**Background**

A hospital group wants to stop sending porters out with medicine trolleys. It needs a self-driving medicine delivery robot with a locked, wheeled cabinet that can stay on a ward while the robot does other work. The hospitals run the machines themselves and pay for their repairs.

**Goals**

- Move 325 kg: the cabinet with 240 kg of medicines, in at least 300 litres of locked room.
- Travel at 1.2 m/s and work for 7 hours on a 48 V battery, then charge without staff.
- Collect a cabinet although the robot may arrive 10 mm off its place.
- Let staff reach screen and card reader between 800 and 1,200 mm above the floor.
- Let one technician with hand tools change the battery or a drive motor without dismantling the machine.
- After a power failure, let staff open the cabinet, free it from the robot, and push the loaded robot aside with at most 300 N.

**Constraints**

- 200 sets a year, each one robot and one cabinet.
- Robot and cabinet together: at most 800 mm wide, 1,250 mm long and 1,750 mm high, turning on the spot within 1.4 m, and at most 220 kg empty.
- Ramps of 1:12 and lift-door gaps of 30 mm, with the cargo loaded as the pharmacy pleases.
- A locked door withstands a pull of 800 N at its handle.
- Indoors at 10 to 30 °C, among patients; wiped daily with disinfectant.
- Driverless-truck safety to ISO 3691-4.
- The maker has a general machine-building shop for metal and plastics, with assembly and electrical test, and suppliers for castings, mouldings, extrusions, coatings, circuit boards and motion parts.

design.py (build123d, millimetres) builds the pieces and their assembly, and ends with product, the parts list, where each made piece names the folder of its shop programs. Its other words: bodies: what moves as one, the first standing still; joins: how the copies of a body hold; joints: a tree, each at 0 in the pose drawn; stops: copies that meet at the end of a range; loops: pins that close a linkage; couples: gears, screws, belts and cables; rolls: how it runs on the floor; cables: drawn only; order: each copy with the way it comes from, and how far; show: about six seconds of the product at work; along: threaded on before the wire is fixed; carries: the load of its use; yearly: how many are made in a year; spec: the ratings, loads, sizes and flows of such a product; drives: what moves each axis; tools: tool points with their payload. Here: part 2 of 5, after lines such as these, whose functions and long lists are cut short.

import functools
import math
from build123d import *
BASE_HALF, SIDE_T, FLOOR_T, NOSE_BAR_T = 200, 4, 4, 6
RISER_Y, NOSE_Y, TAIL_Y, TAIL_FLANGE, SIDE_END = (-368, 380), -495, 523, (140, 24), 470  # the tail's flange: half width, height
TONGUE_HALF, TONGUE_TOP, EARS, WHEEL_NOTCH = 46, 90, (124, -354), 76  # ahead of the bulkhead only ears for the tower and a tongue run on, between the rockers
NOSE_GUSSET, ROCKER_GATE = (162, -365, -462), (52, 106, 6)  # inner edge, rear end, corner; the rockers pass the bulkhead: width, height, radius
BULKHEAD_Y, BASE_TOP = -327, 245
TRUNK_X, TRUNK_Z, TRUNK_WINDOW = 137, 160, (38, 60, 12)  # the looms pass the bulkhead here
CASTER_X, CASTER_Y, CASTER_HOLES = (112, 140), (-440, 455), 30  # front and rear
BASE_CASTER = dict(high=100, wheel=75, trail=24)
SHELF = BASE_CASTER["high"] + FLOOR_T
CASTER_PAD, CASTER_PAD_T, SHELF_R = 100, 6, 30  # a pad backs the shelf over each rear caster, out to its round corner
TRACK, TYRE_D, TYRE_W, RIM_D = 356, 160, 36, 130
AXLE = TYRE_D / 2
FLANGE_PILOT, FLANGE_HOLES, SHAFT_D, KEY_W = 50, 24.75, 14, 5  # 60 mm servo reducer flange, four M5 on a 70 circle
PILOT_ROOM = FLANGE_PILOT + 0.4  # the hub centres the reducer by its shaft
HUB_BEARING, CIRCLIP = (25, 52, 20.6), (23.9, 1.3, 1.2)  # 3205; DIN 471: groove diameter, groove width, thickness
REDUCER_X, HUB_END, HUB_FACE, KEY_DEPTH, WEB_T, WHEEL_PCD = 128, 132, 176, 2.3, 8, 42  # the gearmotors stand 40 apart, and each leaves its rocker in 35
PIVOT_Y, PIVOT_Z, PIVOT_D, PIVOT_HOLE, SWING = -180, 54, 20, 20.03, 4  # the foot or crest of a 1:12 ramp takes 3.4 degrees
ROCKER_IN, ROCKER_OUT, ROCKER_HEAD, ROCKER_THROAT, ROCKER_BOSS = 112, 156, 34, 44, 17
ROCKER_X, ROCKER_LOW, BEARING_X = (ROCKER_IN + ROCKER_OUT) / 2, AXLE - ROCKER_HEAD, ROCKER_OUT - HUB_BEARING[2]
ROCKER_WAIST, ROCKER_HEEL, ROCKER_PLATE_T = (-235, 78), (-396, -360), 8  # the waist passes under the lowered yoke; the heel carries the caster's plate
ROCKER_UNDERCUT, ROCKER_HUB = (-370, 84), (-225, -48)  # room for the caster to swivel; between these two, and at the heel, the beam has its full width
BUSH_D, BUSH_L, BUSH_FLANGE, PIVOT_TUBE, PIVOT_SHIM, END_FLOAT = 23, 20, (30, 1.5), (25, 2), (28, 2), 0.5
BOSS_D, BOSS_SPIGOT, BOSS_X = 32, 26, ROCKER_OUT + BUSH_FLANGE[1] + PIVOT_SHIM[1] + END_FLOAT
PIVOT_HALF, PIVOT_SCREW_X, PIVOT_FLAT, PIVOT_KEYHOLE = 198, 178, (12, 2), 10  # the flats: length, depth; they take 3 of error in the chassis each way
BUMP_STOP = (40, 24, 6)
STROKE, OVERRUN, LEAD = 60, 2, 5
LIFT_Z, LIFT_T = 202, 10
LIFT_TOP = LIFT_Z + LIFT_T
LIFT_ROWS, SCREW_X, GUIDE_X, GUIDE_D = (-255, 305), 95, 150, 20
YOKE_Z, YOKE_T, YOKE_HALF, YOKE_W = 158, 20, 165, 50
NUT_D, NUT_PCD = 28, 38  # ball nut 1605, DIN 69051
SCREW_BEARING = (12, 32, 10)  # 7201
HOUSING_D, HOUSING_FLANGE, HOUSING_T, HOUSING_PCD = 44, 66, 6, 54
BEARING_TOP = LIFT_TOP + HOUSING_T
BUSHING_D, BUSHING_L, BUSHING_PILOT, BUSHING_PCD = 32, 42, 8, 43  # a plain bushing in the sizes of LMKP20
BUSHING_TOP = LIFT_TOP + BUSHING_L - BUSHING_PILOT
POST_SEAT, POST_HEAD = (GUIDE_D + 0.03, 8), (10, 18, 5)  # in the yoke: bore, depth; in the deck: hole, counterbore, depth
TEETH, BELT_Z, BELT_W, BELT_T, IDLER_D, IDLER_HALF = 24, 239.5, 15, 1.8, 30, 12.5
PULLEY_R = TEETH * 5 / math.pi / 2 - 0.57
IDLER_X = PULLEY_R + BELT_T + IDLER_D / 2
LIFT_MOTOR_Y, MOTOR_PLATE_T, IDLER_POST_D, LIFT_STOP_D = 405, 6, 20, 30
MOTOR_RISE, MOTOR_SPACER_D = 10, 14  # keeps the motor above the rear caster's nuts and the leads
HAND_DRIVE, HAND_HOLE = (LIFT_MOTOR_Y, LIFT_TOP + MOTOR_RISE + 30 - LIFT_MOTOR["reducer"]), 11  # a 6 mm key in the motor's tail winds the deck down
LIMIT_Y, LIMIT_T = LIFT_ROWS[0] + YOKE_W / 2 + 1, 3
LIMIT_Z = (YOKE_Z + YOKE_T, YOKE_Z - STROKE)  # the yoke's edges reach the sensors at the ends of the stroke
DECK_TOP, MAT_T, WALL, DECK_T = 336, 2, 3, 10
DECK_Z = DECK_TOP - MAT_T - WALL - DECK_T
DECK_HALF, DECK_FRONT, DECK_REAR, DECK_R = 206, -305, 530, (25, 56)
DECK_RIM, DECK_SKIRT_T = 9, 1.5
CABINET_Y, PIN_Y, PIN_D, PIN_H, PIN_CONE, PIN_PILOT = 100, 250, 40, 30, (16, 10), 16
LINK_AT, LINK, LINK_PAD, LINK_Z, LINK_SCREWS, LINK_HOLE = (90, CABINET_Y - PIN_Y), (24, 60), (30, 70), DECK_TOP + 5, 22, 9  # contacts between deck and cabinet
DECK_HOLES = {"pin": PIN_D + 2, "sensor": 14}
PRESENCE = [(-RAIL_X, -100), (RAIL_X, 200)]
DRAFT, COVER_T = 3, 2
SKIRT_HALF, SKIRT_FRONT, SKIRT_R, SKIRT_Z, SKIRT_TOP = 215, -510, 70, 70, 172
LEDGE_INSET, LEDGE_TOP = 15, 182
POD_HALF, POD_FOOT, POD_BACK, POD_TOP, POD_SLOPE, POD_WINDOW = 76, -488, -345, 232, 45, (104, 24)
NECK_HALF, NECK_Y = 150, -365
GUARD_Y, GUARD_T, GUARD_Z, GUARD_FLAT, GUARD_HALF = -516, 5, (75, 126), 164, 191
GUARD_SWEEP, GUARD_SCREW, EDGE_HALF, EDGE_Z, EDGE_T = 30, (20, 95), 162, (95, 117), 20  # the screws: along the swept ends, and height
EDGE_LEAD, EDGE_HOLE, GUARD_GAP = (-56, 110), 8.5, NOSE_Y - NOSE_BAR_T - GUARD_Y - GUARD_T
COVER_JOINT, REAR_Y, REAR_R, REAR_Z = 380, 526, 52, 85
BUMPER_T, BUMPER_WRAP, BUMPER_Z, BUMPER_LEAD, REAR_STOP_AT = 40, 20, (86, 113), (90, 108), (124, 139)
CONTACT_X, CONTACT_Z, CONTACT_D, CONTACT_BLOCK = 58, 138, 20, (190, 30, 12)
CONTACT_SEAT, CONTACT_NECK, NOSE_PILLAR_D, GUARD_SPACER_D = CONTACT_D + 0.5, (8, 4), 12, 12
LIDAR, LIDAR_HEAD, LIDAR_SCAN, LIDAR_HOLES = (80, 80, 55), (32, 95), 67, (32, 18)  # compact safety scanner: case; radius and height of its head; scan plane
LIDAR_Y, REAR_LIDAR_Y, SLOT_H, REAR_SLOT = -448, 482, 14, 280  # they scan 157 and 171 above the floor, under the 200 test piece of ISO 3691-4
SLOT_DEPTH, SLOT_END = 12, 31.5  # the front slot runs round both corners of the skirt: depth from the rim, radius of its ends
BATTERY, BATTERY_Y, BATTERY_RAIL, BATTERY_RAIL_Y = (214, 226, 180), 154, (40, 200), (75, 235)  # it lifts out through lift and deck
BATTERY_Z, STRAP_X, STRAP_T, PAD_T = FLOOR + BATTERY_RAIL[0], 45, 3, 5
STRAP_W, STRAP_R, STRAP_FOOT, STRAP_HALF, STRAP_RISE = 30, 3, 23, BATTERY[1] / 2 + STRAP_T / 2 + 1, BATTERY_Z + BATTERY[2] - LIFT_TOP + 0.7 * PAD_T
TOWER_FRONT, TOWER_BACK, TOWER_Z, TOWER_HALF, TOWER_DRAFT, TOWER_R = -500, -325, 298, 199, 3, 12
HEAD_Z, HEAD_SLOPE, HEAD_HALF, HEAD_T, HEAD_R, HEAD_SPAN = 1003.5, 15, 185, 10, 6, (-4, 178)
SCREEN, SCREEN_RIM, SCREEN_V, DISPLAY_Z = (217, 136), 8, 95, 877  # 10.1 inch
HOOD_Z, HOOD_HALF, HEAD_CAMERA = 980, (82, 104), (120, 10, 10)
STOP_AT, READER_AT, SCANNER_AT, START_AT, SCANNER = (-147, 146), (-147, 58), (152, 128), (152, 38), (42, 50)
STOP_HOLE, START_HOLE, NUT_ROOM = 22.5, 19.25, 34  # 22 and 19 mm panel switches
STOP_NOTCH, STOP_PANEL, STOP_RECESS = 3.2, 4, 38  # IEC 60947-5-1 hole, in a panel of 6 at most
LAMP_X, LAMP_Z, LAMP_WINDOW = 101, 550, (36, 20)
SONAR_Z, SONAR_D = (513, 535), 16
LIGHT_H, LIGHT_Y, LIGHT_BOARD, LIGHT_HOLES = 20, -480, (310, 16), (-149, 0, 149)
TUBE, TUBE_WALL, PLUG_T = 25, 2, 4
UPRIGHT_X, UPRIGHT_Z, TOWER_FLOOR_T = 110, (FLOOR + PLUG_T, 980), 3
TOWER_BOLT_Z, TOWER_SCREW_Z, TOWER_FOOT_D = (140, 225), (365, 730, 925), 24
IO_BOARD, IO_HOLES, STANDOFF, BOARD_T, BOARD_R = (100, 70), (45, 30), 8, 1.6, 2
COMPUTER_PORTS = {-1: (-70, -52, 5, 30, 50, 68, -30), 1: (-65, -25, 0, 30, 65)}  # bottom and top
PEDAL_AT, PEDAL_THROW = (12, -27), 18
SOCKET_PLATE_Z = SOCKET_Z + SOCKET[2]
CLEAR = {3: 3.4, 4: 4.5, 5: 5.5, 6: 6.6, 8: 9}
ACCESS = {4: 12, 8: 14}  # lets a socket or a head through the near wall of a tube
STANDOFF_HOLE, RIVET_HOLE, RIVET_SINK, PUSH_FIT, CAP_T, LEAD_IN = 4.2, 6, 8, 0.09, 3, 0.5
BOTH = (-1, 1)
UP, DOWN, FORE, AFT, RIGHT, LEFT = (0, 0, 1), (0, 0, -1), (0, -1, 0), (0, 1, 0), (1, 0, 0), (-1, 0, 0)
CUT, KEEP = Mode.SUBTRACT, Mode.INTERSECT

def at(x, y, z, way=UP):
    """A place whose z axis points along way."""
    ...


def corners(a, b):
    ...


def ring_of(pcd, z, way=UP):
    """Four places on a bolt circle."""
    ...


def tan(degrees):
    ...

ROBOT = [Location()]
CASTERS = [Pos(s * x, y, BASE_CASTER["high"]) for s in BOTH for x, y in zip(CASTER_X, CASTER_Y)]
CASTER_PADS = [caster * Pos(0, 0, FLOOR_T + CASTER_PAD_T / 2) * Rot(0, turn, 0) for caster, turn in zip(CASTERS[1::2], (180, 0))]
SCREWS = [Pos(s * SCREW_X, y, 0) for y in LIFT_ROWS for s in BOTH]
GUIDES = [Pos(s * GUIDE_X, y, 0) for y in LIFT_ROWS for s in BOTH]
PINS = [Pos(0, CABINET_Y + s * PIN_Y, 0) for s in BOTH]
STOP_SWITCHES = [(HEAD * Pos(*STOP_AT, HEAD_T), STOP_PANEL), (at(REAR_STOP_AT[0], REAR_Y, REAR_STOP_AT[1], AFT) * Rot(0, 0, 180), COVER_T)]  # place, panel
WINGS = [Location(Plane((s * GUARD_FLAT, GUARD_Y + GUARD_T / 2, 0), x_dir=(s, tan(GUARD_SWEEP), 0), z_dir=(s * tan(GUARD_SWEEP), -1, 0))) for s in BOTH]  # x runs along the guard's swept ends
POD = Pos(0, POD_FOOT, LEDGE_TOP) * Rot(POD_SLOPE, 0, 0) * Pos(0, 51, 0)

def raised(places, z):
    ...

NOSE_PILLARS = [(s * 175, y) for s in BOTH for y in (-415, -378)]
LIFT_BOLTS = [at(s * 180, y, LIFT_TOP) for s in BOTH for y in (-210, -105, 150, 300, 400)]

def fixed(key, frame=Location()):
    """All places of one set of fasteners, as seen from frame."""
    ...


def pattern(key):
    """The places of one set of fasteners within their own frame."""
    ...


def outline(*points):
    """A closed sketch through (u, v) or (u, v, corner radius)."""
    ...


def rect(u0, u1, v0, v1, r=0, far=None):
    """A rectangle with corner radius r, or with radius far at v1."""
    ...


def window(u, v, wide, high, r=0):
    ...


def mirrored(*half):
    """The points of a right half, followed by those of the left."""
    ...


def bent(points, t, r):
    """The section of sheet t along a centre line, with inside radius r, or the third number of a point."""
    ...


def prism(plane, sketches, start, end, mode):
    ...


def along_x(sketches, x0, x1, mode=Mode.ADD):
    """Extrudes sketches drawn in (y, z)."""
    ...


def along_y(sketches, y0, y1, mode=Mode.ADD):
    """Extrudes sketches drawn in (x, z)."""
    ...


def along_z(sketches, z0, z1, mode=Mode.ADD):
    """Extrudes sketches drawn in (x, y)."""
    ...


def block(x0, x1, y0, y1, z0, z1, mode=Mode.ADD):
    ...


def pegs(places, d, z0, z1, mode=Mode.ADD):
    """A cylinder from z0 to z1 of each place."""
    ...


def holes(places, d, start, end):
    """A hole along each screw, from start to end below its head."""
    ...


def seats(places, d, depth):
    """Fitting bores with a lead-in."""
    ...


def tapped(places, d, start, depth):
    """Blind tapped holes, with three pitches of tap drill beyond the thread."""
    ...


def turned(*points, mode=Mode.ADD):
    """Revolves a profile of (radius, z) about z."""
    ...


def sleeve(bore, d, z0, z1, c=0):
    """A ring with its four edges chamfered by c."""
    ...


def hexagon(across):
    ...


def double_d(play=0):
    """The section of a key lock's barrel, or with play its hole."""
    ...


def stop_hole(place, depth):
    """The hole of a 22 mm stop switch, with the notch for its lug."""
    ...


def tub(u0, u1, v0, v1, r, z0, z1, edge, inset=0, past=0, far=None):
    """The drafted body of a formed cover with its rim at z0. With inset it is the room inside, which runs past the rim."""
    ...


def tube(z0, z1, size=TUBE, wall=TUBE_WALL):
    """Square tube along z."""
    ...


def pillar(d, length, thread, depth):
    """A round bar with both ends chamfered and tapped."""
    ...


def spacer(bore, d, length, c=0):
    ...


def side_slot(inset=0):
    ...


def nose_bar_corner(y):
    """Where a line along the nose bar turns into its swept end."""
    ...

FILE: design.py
def make_nose_gusset():
    """Ties an end of the nose bar to a chassis side, and carries two pillars of the nose; turned over, it serves the other side. The origin is in its middle plane."""
    (inner, rear, corner), outer, t = NOSE_GUSSET, BASE_HALF - SIDE_T, FLOOR_T / 2
    seam = [(x, NOSE_Y + (x - nose_bar_corner(NOSE_Y)) * tan(GUARD_SWEEP)) for x in (inner + 18, inner)]
    with BuildPart() as part:
        along_z(outline((inner, rear, 6), (outer, rear), (outer, corner, 10), *seam), -t, t)
        holes([at(x, y, t) for x, y in NOSE_PILLARS[2:]], CLEAR[4], 0, FLOOR_T)
    return part.part


def make_caster_pad():
    """Welded to the shelf and to a chassis side, it takes a rear caster's load into that side; turned over, it serves the other. The origin is in its middle plane, over the caster."""
    outer, half, t = BASE_HALF - SIDE_T - CASTER_X[1], CASTER_PAD / 2, CASTER_PAD_T / 2
    with BuildPart() as part:
        along_z(outline((outer - CASTER_PAD, -half, 10), (outer, -half), (outer, half, SHELF_R), (outer - CASTER_PAD, half, 10)), -t, t)
        holes(fixed("caster nut", CASTER_PADS[1])[4:], CLEAR[6], 0, CASTER_PAD_T)
    return part.part


def make_pivot_boss():
    """Welded into a chassis side, and then reamed in line with the other; its set screw is on +x."""
    bore, r, spigot, shoulder, end = PIVOT_HOLE / 2, BOSS_D / 2, BOSS_SPIGOT / 2 - 0.15, BASE_HALF - SIDE_T - BOSS_X, BASE_HALF - BOSS_X
    with BuildPart() as part:
        turned((bore + LEAD_IN, 0), (r - LEAD_IN, 0), (r, LEAD_IN), (r, shoulder), (spigot, shoulder), (spigot, end - LEAD_IN), (spigot - LEAD_IN, end), (bore + LEAD_IN, end), (bore, end - LEAD_IN), (bore, LEAD_IN))
        holes(pattern("pivot"), 6, 0, r)
    return part.part


def make_battery_rail():
    """Carries the battery and stiffens the floor."""
    size, length = BATTERY_RAIL
    with BuildPart() as part:
        tube(-length / 2, length / 2, size)
    return part.part


# Casters: the origin is the middle of the mounting face, and the wheel trails toward +x

def make_caster_plate():
    with BuildPart() as part:
        along_z(window(0, 0, 80, 80, 8), -3, 0)
        turned((0, -3), (22, -3), (24, -10), (6, -10), (6, -18.4), (10, -18.4), (10, -20), (0, -20))
        holes(pattern("caster"), CLEAR[6], 0, 3)
    return part.part


def make_caster_stem():
    with BuildPart() as part:
        turned((0, 20), (5, 20), (6, 19), (6, 0), (0, 0))
        along_z(hexagon(22), -4, 0)
        turned((0, -4), (19, -4), (22, -7), (22, -10), (6, -10), (6, -18.4), (10, -18.4), (10, -20), (0, -20))
    return part.part


def make_caster_fork(high, wheel, trail, braked=False):
    axle = wheel / 2 - high
    with BuildPart() as part:
        along_y(outline((-14, -16), (14, -16), (trail + 13, axle - 10, 9), (trail - 9, axle - 10, 9)), -18, 18)
        block(-30, 60, -15, 15, -high, -16, CUT)
        sleeve(12.1, 46, -18.2, -10.1)
        pegs([at(trail, 0, axle, AFT)], 10, -21, 21)
        if braked:
            pegs([at(PEDAL_AT[0], 0, PEDAL_AT[1], AFT)], 4.06, -18, 18, CUT)
    return part.part


def make_caster_pedal():
    """Trodden down, it clicks over and bears on the tyre."""
    x, z = PEDAL_AT
    with BuildPart() as part:
        along_y(bent([(x - 4, z), (x + 32, z), (x + 45, z + 5)], 4, 6), -14, 14)
        pegs([at(x, 0, z, AFT)], 3.96, -18, 18)
    return part.part


def make_caster_wheel(wheel, **_):
    r = wheel / 2 - 11
    with BuildPart() as part:
        turned((5.05, -14.5), (10, -14.5), (12, -9), (r - 4, -9), (r - 2, -13), (r, -13), (r, 13), (r - 2, 13), (r - 4, 9), (12, 9), (10, 14.5), (5.05, 14.5))
    return part.part


def make_caster_tyre(wheel, **_):
    r = wheel / 2
    with BuildPart() as part:
        turned((r - 11, -13), (r, -13, 8), (r, 13, 8), (r - 11, 13))
    return part.part


# Drive units

def make_gearmotor(reducer, motor, hand_drive=False):
    """Right-angle reducer, servo, brake and encoder: the output is along z, the motor along x."""
    z = 30 - reducer
    with BuildPart() as part:
        along_z(window(0, 0, 60, 60, 4), -10, 0)
        pegs(ROBOT, 58, z + 30, -10)
        pegs(ROBOT, FLANGE_PILOT - 0.04, 0, 3)
        along_z(outline((-30, -30, 20), (30, -30), (30, 30), (-30, 30, 20)), z - 30, z + 30)
        pegs([at(0, 0, z, RIGHT)], 54, 30, 45)
        along_x(window(0, z, 60, 60, 4), 45, 62)
        along_x(window(0, z, 58, 58, 10), 62, motor - 52)
        along_x(window(0, z, 60, 60, 8), motor - 52, motor - 22)
        pegs([at(0, 0, z, RIGHT)], 54, motor - 22, motor)
        block(motor - 48, motor - 24, -15, 15, z + 30, z + 45)
        holes(ROBOT, 20.1, -3, 16)
        holes([at(x, y, 0) for x, y in corners(FLANGE_HOLES, FLANGE_HOLES)], 5, 0, 10)
        if hand_drive:
            prism(Plane(at(motor, 0, z, RIGHT)), hexagon(6), -8, 0, CUT)
    return part.part


def make_output_shaft():
    """With its parallel key, DIN 6885."""
    r = SHAFT_D / 2 - 0.01
    with BuildPart() as part:
        turned((0, -15.9), (10, -15.9), (10, 3), (r, 3), (r, 34), (r - 1, 35), (0, 35))
        along_x(window(0, 22, KEY_W - 0.04, 22, KEY_W / 2 - 0.02), 4, 9)
    return part.part


def rocker_reliefs():
    """In (x, y): the inner side is cut back for the reducer, and for the tower's upright."""
    return [rect(ROCKER_IN, REDUCER_X, ROCKER_HUB[1], ROCKER_HEAD), rect(ROCKER_IN, REDUCER_X, ROCKER_HEEL[1], ROCKER_HUB[0])]


def make_rocker(s):
    """The left (-1) or right (1) beam: the hub's bearing and the reducer in its head, the pivot's bushes in its belly, the caster's plate on its heel."""
    low, boss, high, top, (front, rear) = ROCKER_LOW, PIVOT_Z - ROCKER_BOSS, BASE_CASTER["high"], AXLE + ROCKER_HEAD, ROCKER_HEEL
    pilot, throat, seat = PILOT_ROOM / 2, ROCKER_THROAT / 2, HUB_BEARING[1] / 2
    with BuildPart() as part:
        along_x(outline((ROCKER_UNDERCUT[0], low, 6), (PIVOT_Y - 40, low, 20), (PIVOT_Y - 18, boss, 10), (PIVOT_Y + 18, boss, 10), (PIVOT_Y + 40, low, 20), (ROCKER_HEAD, low, 6), (ROCKER_HEAD, top, 6), (-ROCKER_HEAD, top, 20),
                        (*ROCKER_WAIST, 60), (rear, ROCKER_WAIST[1], 10), (rear, high), (front, high), (front, ROCKER_UNDERCUT[1], 6)), ROCKER_IN, ROCKER_OUT)
        along_z(rocker_reliefs(), 0, top, CUT)
        bore = outline((REDUCER_X, 0), (REDUCER_X, pilot + LEAD_IN), (REDUCER_X + LEAD_IN, pilot), (REDUCER_X + 4, pilot), (REDUCER_X + 4, throat), (BEARING_X, throat), (BEARING_X, seat),
                       (ROCKER_OUT - LEAD_IN, seat), (ROCKER_OUT, seat + LEAD_IN), (ROCKER_OUT, 0))
        revolve(Pos(0, 0, AXLE) * bore, Axis((0, 0, AXLE), RIGHT), mode=CUT)
        holes(fixed("reducer")[4:], CLEAR[5], CAP_T, CAP_T + ROCKER_OUT - REDUCER_X)
        seats([at(x, PIVOT_Y, PIVOT_Z, way) for x, way in ((ROCKER_IN, LEFT), (ROCKER_OUT, RIGHT))], BUSH_D, 30)
        tapped(fixed("rocker plate")[4:], 8, ROCKER_PLATE_T, 20)
        if s < 0:
            mirror(about=Plane.YZ, mode=Mode.REPLACE)
    return part.part


def make_rocker_plate():
    """Carries a front caster; turned over, it serves the other side. The origin is in its middle plane, over the caster."""
    half, middle = ROCKER_PLATE_T / 2, CASTERS[2] * Pos(0, 0, ROCKER_PLATE_T / 2)
    inner, outer, rear = ROCKER_IN - CASTER_X[0], ROCKER_OUT - CASTER_X[0], ROCKER_HEEL[1] - CASTER_Y[0]
    with BuildPart() as part:
        along_z(outline((-40, -40, 8), (outer, -40, 8), (outer, rear, 8), (inner, rear, 8), (-40, 40, 8)), -half, half)
        holes(fixed("rocker plate", middle)[4:], CLEAR[8], 0, ROCKER_PLATE_T)
        holes(fixed("front caster", middle)[4:], 6, 3, 3 + ROCKER_PLATE_T)
    return part.part


def make_pivot_shaft():
    """Runs from boss to boss, so that both rockers share one axis; the set screws in its flats keep it from turning and from sliding out."""
    r, (length, depth) = PIVOT_D / 2, PIVOT_FLAT
    with BuildPart() as part:
        turned((0, -PIVOT_HALF), (r - 1, -PIVOT_HALF), (r, 1 - PIVOT_HALF), (r, PIVOT_HALF - 1), (r - 1, PIVOT_HALF), (0, PIVOT_HALF))
        along_y([window(r, s * PIVOT_SCREW_X, 2 * depth, length) for s in BOTH], -r, r, CUT)
    return part.part


def make_pivot_bush():
    """The origin is the face of its flange that lies on the rocker."""
    bore, r, (flange, thick) = PIVOT_D / 2 + 0.03, BUSH_D / 2 + 0.03, BUSH_FLANGE
    with BuildPart() as part:
        turned((bore, -BUSH_L), (r, -BUSH_L), (r, 0), (flange / 2, 0), (flange / 2, thick), (bore, thick))
    return part.part


def make_pivot_tube():
    """Keeps the rockers apart."""
    (d, wall), half = PIVOT_TUBE, ROCKER_IN - BUSH_FLANGE[1] - END_FLOAT / 2
    with BuildPart() as part:
        sleeve(d - 2 * wall, d, -half, half)
    return part.part


def make_pivot_shim():
    """A pack of rings, chosen to suit the width of the welded chassis; it is drawn as one."""
    return spacer(PIVOT_D + 0.1, PIVOT_SHIM[0], PIVOT_SHIM[1])


def make_bump_stop():
    """Ends a rocker's swing."""
    wide, deep, high = BUMP_STOP
    with BuildPart() as part:
        along_z(window(0, 0, wide, deep, 3), 0, high)
    return part.part


def make_hub():
    """From its inner end: circlip groove, k6 bearing seat, shoulder, flange, pilot."""
    seat, shoulder, face, bore = BEARING_X - HUB_END, ROCKER_OUT - HUB_END, HUB_FACE - HUB_END, SHAFT_D / 2
    r, root, groove = HUB_BEARING[0] / 2 + 0.005, CIRCLIP[0] / 2, seat - CIRCLIP[1]
    pilot = HUB_BEARING[0] / 2 - 0.02
    with BuildPart() as part:
        turned((bore + 0.5, 0), (r - 0.4, 0), (r, 0.4), (r, groove), (root, groove), (root, seat), (r, seat), (r, shoulder), (15.5, shoulder), (15.5, face - 10), (27.5, face - 10), (28, face - 9.5),
               (28, face - 0.5), (27.5, face), (pilot, face), (pilot, face + 6.5), (pilot - 0.5, face + 7), (bore, face + 7), (bore, 0.5))
        block(0, bore + KEY_DEPTH, -KEY_W / 2, KEY_W / 2, 0, face + 7, CUT)
        holes(ring_of(WHEEL_PCD, face), 6, 0, 10)
    return part.part


def make_circlip():
    """The origin is the face that bears on the inner ring."""
    root, _, thick = CIRCLIP
    eyes = [Pos(root / 2 + 2.3, s * 3.5, 0) for s in BOTH]
    with BuildPart() as part:
        pegs([Pos(-0.6, 0, 0)], root + 4.8, -thick, 0)
        pegs(eyes, 4.6, -thick, 0)
        pegs(ROBOT, root, -thick, 0, CUT)
        pegs(eyes, 2, -thick, 0, CUT)
        block(0, root, -1.5, 1.5, -thick, 0, CUT)
    return part.part


def make_bearing_cap():
    with BuildPart() as part:
        along_z(window(0, 0, 64, 64, 6), 0, CAP_T)
        holes([at(0, 0, CAP_T)], 45, 0, CAP_T)
        holes([at(x, y, CAP_T) for x, y in corners(FLANGE_HOLES, FLANGE_HOLES)], CLEAR[5], 0, CAP_T)
    return part.part


def make_rim():
    """The tyre is slid on up to the lip and bonded. The origin is the middle of the tread."""
    half, web, r, inner = TYRE_W / 2, HUB_FACE - TRACK / 2, (RIM_D - 0.15) / 2, RIM_D / 2 - 7
    with BuildPart() as part:
        turned((13, web), (inner, web), (inner, -half - 2), (r + 3, -half - 2), (r + 3, -half), (r, -half), (r, half - 1), (r - 1, half), (inner, half), (inner, web + WEB_T), (12.5, web + WEB_T), (12.5, web + 0.5))
        holes(ring_of(WHEEL_PCD, web + WEB_T), CLEAR[6], 0, WEB_T)
    return part.part


def make_tyre():
    half = TYRE_W / 2
    with BuildPart() as part:
        turned((RIM_D / 2, 1 - half), (RIM_D / 2 + 1, -half), (TYRE_D / 2, -half, 5), (TYRE_D / 2, half, 5), (RIM_D / 2, half))
    return part.part


# Lift

def make_lift_base():
    """The seats for screws and bushings are bored in one set-up. Its middle window holds the battery's top, and the gearmotors pass the front one."""
    half, x, (y0, y1) = BASE_HALF - 2, BATTERY[0] / 2 + 3, (BATTERY_Y + s * (BATTERY[1] / 2 + 3) for s in BOTH)
    with BuildPart() as part:
        along_z(rect(-half, half, LIFT_ROWS[0] - 40, LIFT_MOTOR_Y + 50, 15), LIFT_Z, LIFT_TOP)
        along_z([rect(-150, 150, -175, 4, 20), outline(*mirrored((x, y0, 6), (x, y1, 6), (24, y1, 4), (24, y1 + 12, 6))), *(window(s * 138, 100, 26, 90, 12) for s in BOTH),
                 window(0, LIFT_MOTOR_Y, 66, 76, 6), window(124, LIFT_MOTOR_Y, 34, 46, 6)], LIFT_Z, LIFT_TOP, CUT)
        seats(raised(SCREWS, LIFT_TOP), HOUSING_D, LIFT_T)
        seats(raised(GUIDES, LIFT_TOP), BUSHING_D, LIFT_T)
        holes(LIFT_BOLTS, CLEAR[6], 0, LIFT_T)
        holes(fixed("side lidar"), CLEAR[4], 0, LIFT_T)
        holes(fixed("strap"), 4, 0, 20)
        holes(fixed("housing") + fixed("bushing") + fixed("limit bracket"), 5, 0, 20)
        holes(fixed("motor plate"), 6, 0, 30)
        holes(fixed("idler"), 8, 0, 50)
    return part.part


def make_screw_housing():
    """The origin is the face that lies on the lift base."""
    seat, pilot, flange, floor = SCREW_BEARING[1] / 2, HOUSING_D / 2 - 0.02, HOUSING_FLANGE / 2, HOUSING_T - 2 * SCREW_BEARING[2]
    with BuildPart() as part:
        turned((13.5, floor - 4), (pilot - 1, floor - 4), (pilot, floor - 3), (pilot, 0), (flange, 0), (flange, HOUSING_T - 0.5), (flange - 0.5, HOUSING_T), (seat + 0.5, HOUSING_T), (seat, HOUSING_T - 0.5), (seat, floor), (13.5, floor))
        holes(ring_of(HOUSING_PCD, HOUSING_T), CLEAR[5], 0, HOUSING_T)
    return part.part


def make_housing_cap():
    with BuildPart() as part:
        sleeve(28, HOUSING_FLANGE, 0, CAP_T)
        holes(ring_of(HOUSING_PCD, CAP_T), CLEAR[5], 0, CAP_T)
    return part.part


def make_ball_screw():
    """With a machined fixed end: journal, M12 x 1 and a flatted pulley seat. The origin is the top of the bearings."""
    low, top, shoulder = YOKE_Z - 16 - STROKE - BEARING_TOP, BELT_Z + 16.5 - BEARING_TOP, -2 * SCREW_BEARING[2]
    with BuildPart() as part:
        turned((0, low), (7, low), (8, low + 1), (8, shoulder), (6, shoulder), (6, BELT_Z - 9.5 - BEARING_TOP), (4.99, BELT_Z - 9.5 - BEARING_TOP), (4.99, top - 0.5), (4.5, top), (0, top))
        block(4.5, 6, -5, 5, top - 12, top, CUT)
    return part.part


def make_ball_nut():
    """The origin is the face that carries the yoke."""
    with BuildPart() as part:
        turned((8.03, -10), (24, -10), (24, 0), (NUT_D / 2 - 0.02, 0), (NUT_D / 2 - 0.02, 31), (NUT_D / 2 - 1, 32), (8.03, 32))
        block(-24, 24, -20, 20, -10, 32, KEEP)
        holes(ring_of(NUT_PCD, 0), CLEAR[5], 0, 10)
    return part.part


def make_yoke():
    with BuildPart() as part:
        along_z(window(0, 0, 2 * YOKE_HALF, YOKE_W), 0, YOKE_T)
        seats([at(s * SCREW_X, 0, 0, DOWN) for s in BOTH], NUT_D, YOKE_T)
        seats([at(s * GUIDE_X, 0, YOKE_T) for s in BOTH], *POST_SEAT)
        holes([at(s * GUIDE_X, 0, YOKE_T) for s in BOTH], CLEAR[8], 0, YOKE_T)
        holes([Pos(s * SCREW_X, 0, 0) * place for s in BOTH for place in ring_of(NUT_PCD, YOKE_T)], 5, 0, YOKE_T)
    return part.part


def make_guide_post():
    return pillar(GUIDE_D, DECK_Z - YOKE_Z - YOKE_T + POST_SEAT[1], 8, 19)


def make_guide_bushing():
    """A graphite-plugged bronze sleeve in a steel housing. The origin is the face of its flange that lies on the lift base."""
    bore = GUIDE_D + 0.06
    with BuildPart() as part:
        along_z(window(0, 0, 42, 42, 5), 0, 8)
        sleeve(bore, BUSHING_D - 0.02, -BUSHING_PILOT, BUSHING_L - BUSHING_PILOT)
        pegs(ROBOT, bore, 0, 8, CUT)
        holes(ring_of(BUSHING_PCD, 8), CLEAR[5], 0, 8)
    return part.part


def make_upper_stop():
    """Lies on the yoke and meets the bushing's pilot."""
    return spacer(GUIDE_D - PUSH_FIT, LIFT_STOP_D, LIFT_TOP - BUSHING_PILOT - YOKE_Z - YOKE_T - OVERRUN)


def make_lower_stop():
    """Sits under the deck and meets the bushing."""
    return spacer(GUIDE_D - PUSH_FIT, LIFT_STOP_D, DECK_Z - STROKE - BUSHING_TOP - OVERRUN)


def make_pulley(bore, keyed=False):
    """5M teeth between flanges. The origin is the middle of the belt; the hub is toward +z."""
    half, hub = BELT_W / 2 + 1, bore / 2 + 7
    with BuildPart() as part:
        Cylinder(PULLEY_R, 2 * half)
        with PolarLocations(PULLEY_R - 0.6, TEETH):
            Cylinder(1.55, 2 * half, mode=CUT)
        pegs(ROBOT, 43, -half - 1, -half)
        pegs(ROBOT, 43, half, half + 1)
        pegs(ROBOT, 2 * hub, half, half + 8)
        pegs(ROBOT, bore, -20, 20, CUT)
        pegs([at(0, 0, 13, RIGHT)], 4, 0, hub, CUT)
        if keyed:
            block(-bore / 2 - KEY_DEPTH, 0, -KEY_W / 2, KEY_W / 2, -20, 20, CUT)
    return part.part


def make_belt():
    """Round the four screws and, between two back idlers, round the motor. Its teeth are left off."""
    def loop(r):
        back = IDLER_X - r
        return outline(*mirrored((SCREW_X + r, LIFT_ROWS[0] - r, r), (SCREW_X + r, LIFT_ROWS[1] + r, r), (r, LIFT_ROWS[1] + r, back), (r, LIFT_MOTOR_Y + r, r)))
    with BuildPart() as part:
        along_z(loop(PULLEY_R + BELT_T), -BELT_W / 2, BELT_W / 2)
        along_z(loop(PULLEY_R), -BELT_W / 2, BELT_W / 2, CUT)
    return part.part


def make_idler_post():
    return spacer(CLEAR[8], IDLER_POST_D, BELT_Z - IDLER_HALF - LIFT_TOP, LEAD_IN)


def make_idler_sleeve():
    with BuildPart() as part:
        turned((4.1, -IDLER_HALF), (8, -IDLER_HALF), (8, -9.25), (6, -9.25), (6, 9.25), (8, 9.25), (8, IDLER_HALF), (4.1, IDLER_HALF))
    return part.part


def make_idler_roller():
    with BuildPart() as part:
        sleeve(12.06, IDLER_D, -9, 9, 0.5)
    return part.part


def make_motor_spacer():
    return spacer(CLEAR[6], MOTOR_SPACER_D, MOTOR_RISE, LEAD_IN)


def make_motor_plate():
    """Its slots tension the belt."""
    with BuildPart() as part:
        along_z(window(0, 0, 124, 84, 8), 0, MOTOR_PLATE_T)
        holes([at(0, 0, MOTOR_PLATE_T)], PILOT_ROOM, 0, MOTOR_PLATE_T)
        holes(pattern("lift reducer"), CLEAR[5], 0, MOTOR_PLATE_T)
        along_z([window(p.position.X, p.position.Y, CLEAR[6], CLEAR[6] + 8, CLEAR[6] / 2) for p in pattern("motor plate")], 0, MOTOR_PLATE_T, CUT)
    return part.part


def make_limit_bracket():
    """Holds the two sensors that see the front yoke at the ends of the stroke."""
    y, z = LIMIT_Y + 8 + LIMIT_T / 2, LIFT_Z - LIMIT_T / 2
    with BuildPart() as part:
        along_x(bent([(y, LIMIT_Z[1] - 16), (y, z), (LIMIT_Y + 42, z)], LIMIT_T, 4), -20, 20)
        holes(fixed("limit bracket"), CLEAR[5], 0, LIMIT_T)
        holes(fixed("limit nut"), 12, 0, LIMIT_T)
    return part.part


def make_proximity_sensor():
    """The face is at the origin and looks along +z."""
    with BuildPart() as part:
        turned((0, 0), (5.5, 0), (6, -0.5), (6, -26), (4, -26), (4, -30), (0, -30))
    return part.part


# Deck

def deck_plan(out):
    return rect(-DECK_HALF - out, DECK_HALF + out, DECK_FRONT - out, DECK_REAR + out, DECK_R[0] + out, DECK_R[1] + out)


def link_window():
    return window(*LINK_AT, LINK[0] + 2, LINK[1] + 2, 6)


def deck_holes(z0, z1):
    along_z(link_window(), z0, z1, CUT)
    pegs(PINS, DECK_HOLES["pin"], z0, z1, CUT)
    pegs([Pos(x, y, 0) for x, y in PRESENCE], DECK_HOLES["sensor"], z0, z1, CUT)


def make_deck_plate():
    """The battery passes its middle window, the gearmotors its front one. The holes for the guide posts are wide, so that the deck takes their places and does not force them."""
    top = DECK_Z + DECK_T
    with BuildPart() as part:
        along_z(deck_plan(0), DECK_Z, top)
        along_z([rect(-115, 115, y0, y1, 20) for y0, y1 in ((-105, -25), (5, 300), (385, 450))], DECK_Z, top, CUT)
        seats(raised(PINS, top), PIN_PILOT, 5)
        holes(fixed("pin"), CLEAR[8], 0, DECK_T)
        holes(fixed("presence nut"), 12, 0, DECK_T)
        with Locations(*raised(GUIDES, top)):
            CounterBoreHole(POST_HEAD[0] / 2, POST_HEAD[1] / 2, POST_HEAD[2], DECK_T)
        holes(fixed("deck contact"), CLEAR[3], 0, DECK_T)
        holes([at(*LINK_AT, top)], LINK_HOLE, 0, DECK_T)
        tapped(fixed("deck skirt"), 4, DECK_SKIRT_T, 10)
        holes(fixed("deck cover"), 4, WALL, WALL + DECK_T)
    return part.part


def deck_body(inset=0, past=0):
    half = DECK_HALF + DECK_RIM
    return tub(-half, half, DECK_FRONT - DECK_RIM, DECK_REAR + DECK_RIM, DECK_R[0] + DECK_RIM, DECK_Z - 8, DECK_TOP - MAT_T, 6, inset, past, DECK_R[1] + DECK_RIM)


def make_deck_cover():
    with BuildPart() as part:
        add(deck_body())
        add(deck_body(WALL, 1), mode=CUT)
        deck_holes(DECK_Z, DECK_TOP)
        holes(fixed("deck cover"), CLEAR[4], 0, WALL)
    return part.part


def make_deck_mat():
    with BuildPart() as part:
        along_z(deck_plan(-1), DECK_TOP - MAT_T, DECK_TOP)
        deck_holes(DECK_Z, DECK_TOP)
        holes(fixed("deck cover"), 10, -MAT_T, 0)
    return part.part


def make_deck_skirt():
    """Overlaps the base covers over the whole stroke; its ends run on to the tower and keep hands from the belt."""
    x, y = DECK_HALF + DECK_SKIRT_T / 2, DECK_REAR + DECK_SKIRT_T / 2
    with BuildPart() as part:
        along_z(bent(mirrored((x, TOWER_BACK + 2), (x, y)), DECK_SKIRT_T, DECK_R[1]), BASE_TOP - 6, DECK_Z + DECK_T - 0.5)
        along_x(rect(TOWER_BACK - 10, DECK_FRONT + DECK_R[0], DECK_Z - 11, DECK_TOP + 10, 4), -x - 1, x + 1, CUT)
        holes(fixed("deck skirt"), CLEAR[4], 0, DECK_SKIRT_T)
    return part.part


def make_locating_pin():
    """The origin is its shoulder on the deck plate."""
    top, pilot = WALL + MAT_T + PIN_H, PIN_PILOT / 2 - 0.03
    with BuildPart() as part:
        turned((0, -4.5), (pilot - 0.5, -4.5), (pilot, -4), (pilot, 0), (PIN_D / 2, 0), (PIN_D / 2, top - PIN_CONE[1]), (PIN_D / 2 - PIN_CONE[0], top), (0, top))
        tapped([at(0, 0, -4.5, DOWN)], 8, 0, 14)
    return part.part


def make_deck_contact():
    """Six spring pins, drawn half pressed in. The origin is on the deck plate."""
    top = LINK_Z - DECK_Z - DECK_T
    with BuildPart() as part:
        along_z(window(0, 0, *LINK, 5), 0, top - 3)
        pegs([Pos(x, y, 0) for x in (-6, 6) for y in (-12, 0, 12)], 4, top - 3, top)
        holes(pattern("deck contact"), 3, 0, 6.5)
    return part.part


def make_cabinet_contact():
    """Six flat pads. The origin is under the socket plate."""
    with BuildPart() as part:
        along_z(window(0, 0, *LINK_PAD, 5), LINK_Z - SOCKET_PLATE_Z, 0)
        holes(pattern("cabinet contact"), 3, 0, 8)
    return part.part


# Base covers

def skirt_body(inset=0, past=0):
    return tub(-SKIRT_HALF, SKIRT_HALF, SKIRT_FRONT, BULKHEAD_Y + 40, SKIRT_R, SKIRT_Z, SKIRT_TOP, 8, inset, past, 20)


def skirt_opening():
    return rect(-NECK_HALF - 8, NECK_HALF + 8, LIDAR_Y - LIDAR_HEAD[0] - 4, BULKHEAD_Y + 30, 40, 10)


def slot_line():
    """The middle line of the front lidar's slot in plan, from the left corner's end to the right one's."""
    x, y, r = SKIRT_HALF - SKIRT_R, SKIRT_FRONT + SKIRT_R, SKIRT_R + SLOT_END - SLOT_DEPTH
    with BuildLine() as line:
        CenterArc((-x, y), r, 180, 90)
        Line((-x, y - r), (x, y - r))
        CenterArc((x, y), r, 270, 90)
    return line.wire()


def make_front_skirt():
    """The front lidar looks out through the slot under its top edge."""
    z = TONGUE_TOP + LIDAR_SCAN
    with BuildSketch() as slot:
        SlotArc(slot_line(), 2 * SLOT_END)
    with BuildPart() as part:
        add(skirt_body())
        add(skirt_body(WALL, 1), mode=CUT)
        split(bisect_by=Plane.XZ.offset(1 - BULKHEAD_Y))
        along_z(skirt_opening(), SKIRT_TOP - 10, SKIRT_TOP, CUT)
        holes(fixed("pillar head"), CLEAR[4], 0, WALL)
        along_z(slot.sketch, z - SLOT_H / 2, z + SLOT_H / 2, CUT)
        holes(fixed("guard") + [at(EDGE_LEAD[0], GUARD_Y, EDGE_LEAD[1], FORE)], GUARD_SPACER_D + 2, 0, 20)
    return part.part


def nose_body(inset=0, past=0):
    """The white ledge, and the pod: its 45 degree face holds the upward camera, and it runs back to the neck over the lidar's head."""
    half, foot, back, top = SKIRT_HALF - LEDGE_INSET, POD_FOOT + inset / math.sin(math.radians(POD_SLOPE)), POD_BACK - inset, POD_TOP - inset
    base = LEDGE_TOP - WALL - 1
    with BuildPart() as pod:
        extrude(Plane.XY.offset(base) * rect(inset - POD_HALF, POD_HALF - inset, POD_FOOT - 20, back), amount=top - base, dir=UP, taper=DRAFT)
        split(bisect_by=Plane((0, foot, LEDGE_TOP), z_dir=(0, tan(POD_SLOPE), -1)))
        fillet([edge for edge in pod.edges() if edge.center().Z > base + 1], 8 - inset)
    with BuildPart() as body:
        add(tub(-half, half, SKIRT_FRONT + LEDGE_INSET - 1, BULKHEAD_Y + 40, SKIRT_R - LEDGE_INSET, SKIRT_TOP, LEDGE_TOP, 6, inset, past, 20))
        add(pod.part & Pos(0, 0, LEDGE_TOP - inset - 0.5) * Box(600, 1200, 100, align=(Align.CENTER, Align.CENTER, Align.MIN), mode=Mode.PRIVATE))
    return body.part


def neck_opening():
    return rect(-NECK_HALF + 1, NECK_HALF - 1, NECK_Y - COVER_T, BULKHEAD_Y + 30, 8)

def pod_window():
    return window(0, 0, *POD_WINDOW, 4)


def make_nose():
    with BuildPart() as part:
        add(nose_body())
        add(nose_body(WALL, 1), mode=CUT)
        split(bisect_by=Plane.XZ.offset(1 - BULKHEAD_Y))
        along_z(neck_opening(), SKIRT_TOP, POD_TOP, CUT)
        prism(Plane(POD), pod_window(), -WALL - 1, 1, CUT)
    return part.part


def make_camera_bezel():
    """A funnel in the pod's face, with a flange behind it."""
    wide, high = POD_WINDOW
    with BuildPart() as part:
        along_z(window(0, 0, wide + 10, high + 6, 4), -9, -WALL)
        along_z(window(0, 0, wide - 0.8, high - 0.8, 4), -WALL, 0)
        loft([Plane.XY.offset(-6) * window(0, 0, 52, high - 5), window(0, 0, wide - 8, high - 5)], mode=CUT)
        along_z(window(0, 0, 47.6, high - 5), -9, -6, CUT)
    return part.part


def make_pod_camera():
    with BuildPart() as part:
        along_z(window(0, 0, 47, POD_WINDOW[1] - 5.6, 2), -9, -4)
        along_z(window(0, 0, 62, POD_WINDOW[1], 2), -20, -9)
        holes([at(x, 0, -4) for x in (-14, 0, 14)], 7, 0, 1)
    return part.part


def make_nose_pillar():
    return pillar(NOSE_PILLAR_D, SKIRT_TOP - WALL - SHELF, 4, 11)


def make_neck_cover():
    y = BULKHEAD_Y - COVER_T / 2
    with BuildPart() as part:
        along_z(bent(mirrored((BASE_HALF - 3, y), (NECK_HALF + 20, y), (NECK_HALF + 2, NECK_Y)), COVER_T, 3), LEDGE_TOP + 1, TOWER_Z - 1)
        holes(fixed("neck"), CLEAR[4], 0, COVER_T)
    return part.part


def make_guard_bar():
    """Its ends sweep back round the skirt and fall away."""
    y, (z0, z1) = GUARD_Y + GUARD_T / 2, GUARD_Z
    with BuildPart() as part:
        along_z(bent(mirrored((GUARD_HALF, y + (GUARD_HALF - GUARD_FLAT) * tan(GUARD_SWEEP)), (GUARD_FLAT, y)), GUARD_T, GUARD_T), z0, z1)
        for s, wing in zip(BOTH, WINGS):
            prism(Plane(wing), outline((5, s * z1), (40, s * z1), (40, s * (z1 - 32))), -GUARD_T, GUARD_T, CUT)
        holes(fixed("guard"), CLEAR[5], 0, GUARD_T)
        holes([at(EDGE_LEAD[0], GUARD_Y, EDGE_LEAD[1], FORE)], EDGE_HOLE, 0, GUARD_T)
    return part.part


def make_guard_spacer():
    return spacer(CLEAR[5], GUARD_SPACER_D, GUARD_GAP, LEAD_IN)


def make_safety_edge():
    """It gives 14 after it trips; from the creeping speed of 0.1 m/s the loaded robot stops in 11, with 60 ms of response. Its hollow is left out."""
    with BuildPart() as part:
        along_x(outline((GUARD_Y, EDGE_Z[0]), (GUARD_Y, EDGE_Z[1]), (GUARD_Y - EDGE_T, EDGE_Z[1], 10), (GUARD_Y - EDGE_T, EDGE_Z[0], 10)), -EDGE_HALF, EDGE_HALF)
    return part.part


def make_safety_bumper():
    """Foam round a switch strip, shaped to the tail. It stands 22 proud of the charging contacts, whose mates reach over it."""
    half = BASE_HALF + COVER_T
    with BuildPart() as part:
        along_z(rect(-BASE_HALF, BASE_HALF, REAR_Y - BUMPER_WRAP, REAR_Y + BUMPER_T, 0, BUMPER_T), *BUMPER_Z)
        along_z(rect(-half, half, COVER_JOINT, REAR_Y, 0, REAR_R), *BUMPER_Z, CUT)
    return part.part


def make_side_cover():
    """Covers the drive wheel and the fuses, and has vents for the servo drives and the side lidar's slot."""
    with BuildPart() as part:
        along_x(rect(BULKHEAD_Y, COVER_JOINT - 1, 45, BASE_TOP, 3), 0, COVER_T)
        along_x([side_slot()] + [window(y, 78, 5, 48, 2.5) for y in range(134, 247, 14)], 0, COVER_T, CUT)
        holes([Pos(-BASE_HALF, 0, 0) * place for place in fixed("side cover")], CLEAR[4], 0, COVER_T)
    return part.part


def make_rear_cover():
    """With the docking lidar's slot, and holes for the stop switch, the bumper's lead and the lift's hand drive."""
    x, y = BASE_HALF + COVER_T / 2, REAR_Y - COVER_T / 2
    with BuildPart() as part:
        along_z(bent(mirrored((x, COVER_JOINT), (x, y)), COVER_T, REAR_R - COVER_T), REAR_Z, BASE_TOP)
        along_y(window(0, SHELF + LIDAR_SCAN, REAR_SLOT, SLOT_H, 5), REAR_Y - COVER_T, REAR_Y, CUT)
        stop_hole(*STOP_SWITCHES[1])
        holes([at(BUMPER_LEAD[0], REAR_Y, BUMPER_LEAD[1], AFT)], EDGE_HOLE, 0, COVER_T)
        holes([at(BASE_HALF + COVER_T, *HAND_DRIVE, RIGHT)], HAND_HOLE, 0, COVER_T)
        holes(fixed("rear cover") + fixed("contact block"), CLEAR[4], 0, COVER_T)
        holes(fixed("contact"), 22, -COVER_T, 0)
    return part.part


def make_contact_block():
    """Insulates the two charging contacts. The origin is the middle of its back."""
    wide, high, thick = CONTACT_BLOCK
    with BuildPart() as part:
        along_z(window(0, 0, wide, high, 6), 0, thick)
        holes([at(s * CONTACT_X, 0, thick) for s in BOTH], CONTACT_SEAT, 0, thick - CONTACT_NECK[1])
        holes([at(s * CONTACT_X, 0, thick) for s in BOTH], CONTACT_NECK[0], 0, thick)
        holes([at(p.position.X, 0, thick) for p in pattern("contact block")], 4, 0, thick)
    return part.part


def make_charging_contact():
    """Its neck passes the block, so that the lug is clamped on copper."""
    r, neck, back = CONTACT_D / 2, CONTACT_NECK[0] / 2 - 0.1, -CONTACT_NECK[1]
    with BuildPart() as part:
        turned((0, back), (neck, back), (neck, 0), (r - 0.5, 0), (r, 0.5), (r, 13), (r - 1, 14), (0, 14))
        tapped([at(0, 0, back, DOWN)], 5, 0, 11)
    return part.part


def make_battery_strap():
    y, top = STRAP_HALF, STRAP_RISE + STRAP_T / 2
    with BuildPart() as part:
        along_x(bent(mirrored((y + STRAP_FOOT, STRAP_T / 2), (y, STRAP_T / 2), (y, top)), STRAP_T, STRAP_R), -STRAP_W / 2, STRAP_W / 2)
        holes(pattern("strap"), CLEAR[4], 0, STRAP_T)
    return part.part


def make_battery_pad():
    """Foam, drawn at its free thickness; the strap squeezes it by 30%."""
    with BuildPart() as part:
        along_z(window(0, 0, STRAP_W, BATTERY[1] - 20, 3), 0, PAD_T)
    return part.part


def make_grommet(hole, sheet):
    r = hole / 2
    with BuildPart() as part:
        turned((r - 1.75, 1.5), (r + 1.5, 1.5), (r + 1.5, 0), (r, 0), (r, -sheet), (r + 0.8, -sheet), (r, -sheet - 1.5), (r - 1.75, -sheet - 1.5))
    return part.part


def make_edge_trim():
    """Lines a loom's window in the bulkhead."""
    def edge(out):
        return window(0, 0, TRUNK_WINDOW[0] + 2 * out, TRUNK_WINDOW[1] + 2 * out, TRUNK_WINDOW[2] + out)
    with BuildPart() as part:
        along_z(edge(0), -FLOOR_T, 0)
        along_z(edge(0.8), 0, 1)
        along_z(edge(0.8), -FLOOR_T - 1, -FLOOR_T)
        along_z(edge(-1), -FLOOR_T - 1, 1, CUT)
    return part.part


# Bought electrics: each stands on z = 0

def case(wide, deep, high, r, lugs=()):
    """A housing on a 3 mm foot with a screw hole at each lug."""
    along_z(window(0, 0, wide, deep, r), 0, high)
    if lugs:
        along_z(window(0, 0, max(wide, *(2 * abs(x) + 12 for x, _ in lugs)), max(deep, *(2 * abs(y) + 12 for _, y in lugs)), r), 0, 3)
        holes([at(x, y, 3) for x, y in lugs], CLEAR[4], 0, 3)


def lugs_of(key):
    return [(place.position.X, place.position.Y) for place in pattern(key)]


def make_battery():
    """With two grips in its top, and a plug at each end."""
    wide, deep, high = BATTERY
    with BuildPart() as part:
        along_x(rect(-deep / 2, deep / 2, 0, high, 0, 4), -wide / 2, wide / 2)
        block(-22, 22, -deep / 2 - 10, deep / 2 + 12, high - 32, high - 10)
        along_y([outline((s * 70, high), (s * 70, high - 28), (s * 101, high - 28), (s * 101, high - 8), (s * 92, high - 8), (s * 92, high)) for s in BOTH], -45, 45, CUT)
    return part.part


def make_servo_drive():
    """Plugs for motor, encoder and the two ends of the chain on top, and for the supply at its +y end."""
    with BuildPart() as part:
        case(34, 100, 88, 2, lugs_of("servo drive"))
        along_y(window(0, 40, 20, 44, 1), 50, 52)
        along_z([window(0, y, 18, 20, 1) for y in (-36, -12, 12, 36)], 88, 96)
        along_x([window(0, z, 90, 5) for z in range(20, 80, 10)], 13, 17, CUT)
    return part.part


def make_contactor():
    with BuildPart() as part:
        case(44, 40, 20, 4, lugs_of("switchgear"))
        pegs(ROBOT, 38, 20, 46)
    return part.part


def make_fuse_holder():
    with BuildPart() as part:
        case(44, 30, 32, 4, lugs_of("switchgear"))
    return part.part


def make_precharge_unit():
    with BuildPart() as part:
        case(44, 36, 26, 3, lugs_of("switchgear"))
    return part.part


def make_lidar():
    """Its lead leaves a side of the case."""
    r, high = LIDAR_HEAD
    with BuildPart() as part:
        case(*LIDAR, 8)
        turned((0, LIDAR[2]), (r, LIDAR[2]), (r - 2, high, 6), (0, high))
        holes([at(x, y, 0, DOWN) for x, y in corners(*LIDAR_HOLES)], 4, 0, 8)
    return part.part


def make_computer():
    with BuildPart() as part:
        case(160, 130, 55, 3, corners(88, 45))
        along_z([window(x, 0, 5, 140) for x in range(-66, 67, 12)], 45, 55, CUT)
        for s, ports in COMPUTER_PORTS.items():
            along_y([window(x, 30, 13, 9, 1) for x in ports], *sorted((s * 65, s * 71)))
    return part.part


def make_router():
    """With its two aerials; the Ethernet ports are in its lower edge."""
    with BuildPart() as part:
        case(100, 70, 28, 3, [(s * 58, 0) for s in BOTH])
        pegs([at(s * 38, 35, 18, AFT) for s in BOTH], 9, 0, 70)
    return part.part


def make_din_rail():
    """35 x 7.5 top-hat rail, EN 60715."""
    with BuildPart() as part:
        along_x(outline(*mirrored((13.5, 0), (13.5, 6.5), (17.5, 6.5), (17.5, 7.5), (12.5, 7.5), (12.5, 1))), -150, 150)
        holes([at(place.position.X, 0, 1) for place in pattern("din rail")], CLEAR[4], 0, 1)
    return part.part


def make_din_module(wide, high, deep):
    """Its clip grips the 35 mm rail."""
    with BuildPart() as part:
        along_z(window(0, 0, wide, high, 2), 4, deep)
        along_x(outline(*mirrored((15, 4), (15, 6.5), (17.5, 6.5), (17.5, 7.5))), -wide, wide, CUT)
        along_z([window(0, s * (high / 2 - 6), wide + 2, 12) for s in BOTH], deep - 14, deep, CUT)
    return part.part


def make_fan():
    with BuildPart() as part:
        case(80, 80, 20, 5)
        holes([at(0, 0, 20)], 76, 0, 20)
        pegs(ROBOT, 32, 0, 19)
        along_z([window(0, 0, 78, 4), window(0, 0, 4, 78)], 0, 2)
        with Locations((0, 0, 11)), PolarLocations(25, 7):
            Box(22, 16, 1.2, rotation=(40, 0, 0))
        along_z([window(0, 0, 79, 2), window(0, 0, 2, 79)], 20, 22)
        for d in range(20, 77, 14):
            sleeve(d, d + 3, 20.5, 22)
        holes([at(x, y, 20) for x, y in corners(35.75, 35.75)], 4, 0, 20)
    return part.part


def make_speaker():
    """An oval speaker that plays toward -z."""
    with BuildPart() as part:
        along_z(window(0, 0, 116, 70, 6), 0, 2)
        loft([Plane.XY.offset(2) * window(0, 0, 92, 50, 20), Plane.XY.offset(14) * window(0, 0, 40, 36, 16)])
        pegs(ROBOT, 34, 14, 22)
        holes([at(s * 52, y, 2) for s in BOTH for y in (-28, 0, 28)], CLEAR[3], 0, 2)
    return part.part


def make_screen(proud):
    """A glass-faced display: the rim lies at z = 0 and the glass stands out by proud."""
    wide, high = SCREEN
    with BuildPart() as part:
        along_z(window(0, 0, wide, high, 2), 0, proud)
        along_z(window(0, 0, wide + 2 * SCREEN_RIM, high + 2 * SCREEN_RIM, 4), -7, 0)
        block(-60, 60, -35, 35, -17, -7)
    return part.part


def make_stop_base():
    """Yellow collar, and the barrel with its lug against turning."""
    with BuildPart() as part:
        turned((0, -24), (11, -24), (11, 0), (25, 0), (25, 2), (15, 4), (13, 9), (0, 9))
        pegs([Pos(0, STOP_HOLE / 2, 0)], STOP_NOTCH - 0.4, -COVER_T, 0)
    return part.part


def make_stop_contacts():
    """Clips on the barrel from inside."""
    with BuildPart() as part:
        along_z(window(0, 0, 40, 30, 3), -50, -16)
        holes([at(0, 0, -16)], 22, 0, 8)
    return part.part


def make_stop_button():
    with BuildPart() as part:
        turned((0, 9), (10, 9), (10, 17), (17, 19), (17, 29, 6), (0, 30))
    return part.part


def make_panel_nut(thread):
    with BuildPart() as part:
        along_z(hexagon(thread + 4), 0, 4)
        pegs(ROBOT, thread, 0, 4, CUT)
    return part.part


def make_panel_switch(key=False):
    """A 19 mm push button, or the key switch with its double-D barrel."""
    with BuildPart() as part:
        turned((0, 0), (11.5, 0), (11, 2.5), (8, 2.5), (8, 1.5), (7, 1.5), (7, 3), (0, 3))
        if key:
            along_z(double_d(), -34, 0)
            along_y(outline((-4, 3), (4, 3), (9, 12, 3), (-9, 12, 3)), -1, 1)
        else:
            pegs(ROBOT, 19, -34, 0)
    return part.part


def make_release_lock():
    """A quarter turn of its key pulls the wires of all four latches."""
    with BuildPart() as part:
        turned((0, 0), (11.5, 0), (11, 3), (0, 3))
        along_z(double_d(), -44, 0)
        block(-1, 1, -4, 4, -15, 3, CUT)
    return part.part


def make_jack():
    """5.5 x 2.1 panel socket."""
    with BuildPart() as part:
        turned((0, -13), (3.25, -13), (3.25, -8), (4, -8), (4, 0), (5, 0), (5, 2), (2.8, 2), (2.8, -7), (0, -7))
    return part.part


def make_card_reader():
    with BuildPart() as part:
        turned((0, -24), (9.5, -24), (9.5, 0), (23, 0), (22, 4, 2), (0, 4))
    return part.part


def make_code_scanner():
    with BuildPart() as part:
        along_z(window(0, 0, *SCANNER, 3), 0, HEAD_T)
        along_z(window(0, 0, SCANNER[0] + 6, SCANNER[1] + 6, 3), -16, 0)
    return part.part


def make_head_camera():
    """The origin is the middle of its face."""
    wide, high, deep = HEAD_CAMERA
    with BuildPart() as part:
        along_z(window(0, 0, wide, high, 3), -deep, 0)
        holes([at(x, 0, 0) for x in (-48, -20, 20, 48)], 6, 0, 1)
    return part.part


def make_spot_lamp():
    """Its lens looks down at the floor ahead. The origin is on the inside of the shell."""
    wide, high = LAMP_WINDOW
    with BuildPart() as part:
        along_z(window(0, 0, wide + 12, high + 12, 6), -26, 0)
        along_x(outline((-high / 2, 0), (high / 2, 0), (high / 2, -2), (-high / 2 + 3, -10)), -wide / 2, wide / 2, CUT)
    return part.part


def make_sonar():
    """Sender and receiver in one case. The origin is on the inside of the shell."""
    step = (SONAR_Z[1] - SONAR_Z[0]) / 2
    with BuildPart() as part:
        along_z(window(0, 0, 26, 48, 4), -14, 0)
        pegs([at(0, s * step, 0) for s in BOTH], SONAR_D, 0, WALL + 0.5)
        holes([at(0, s * step, WALL + 0.5) for s in BOTH], SONAR_D - 4, 0, 1)
    return part.part


def make_board(size, spots):
    with BuildPart() as part:
        along_z(window(0, 0, *size, BOARD_R), 0, BOARD_T)
        holes([at(x, y, BOARD_T) for x, y in spots], 3.2, 0, BOARD_T)
    return part.part


def make_io_board():
    return make_board(IO_BOARD, corners(*IO_HOLES))


def make_light_board():
    return make_board(LIGHT_BOARD, [(x, 0) for x in LIGHT_HOLES])


# Tower

def make_tower_upright():
    with BuildPart() as part:
        tube(*UPRIGHT_Z)
        holes([at(0, -TUBE / 2, z, FORE) for z in TOWER_BOLT_Z], ACCESS[8], 0, TUBE_WALL)
        holes([at(0, -TUBE / 2, z, FORE) for z in TOWER_BOLT_Z], CLEAR[8], 0, TUBE)
        holes([at(0, -TUBE / 2, z, FORE) for z in TOWER_SCREW_Z], RIVET_HOLE, 0, TUBE)
    return part.part
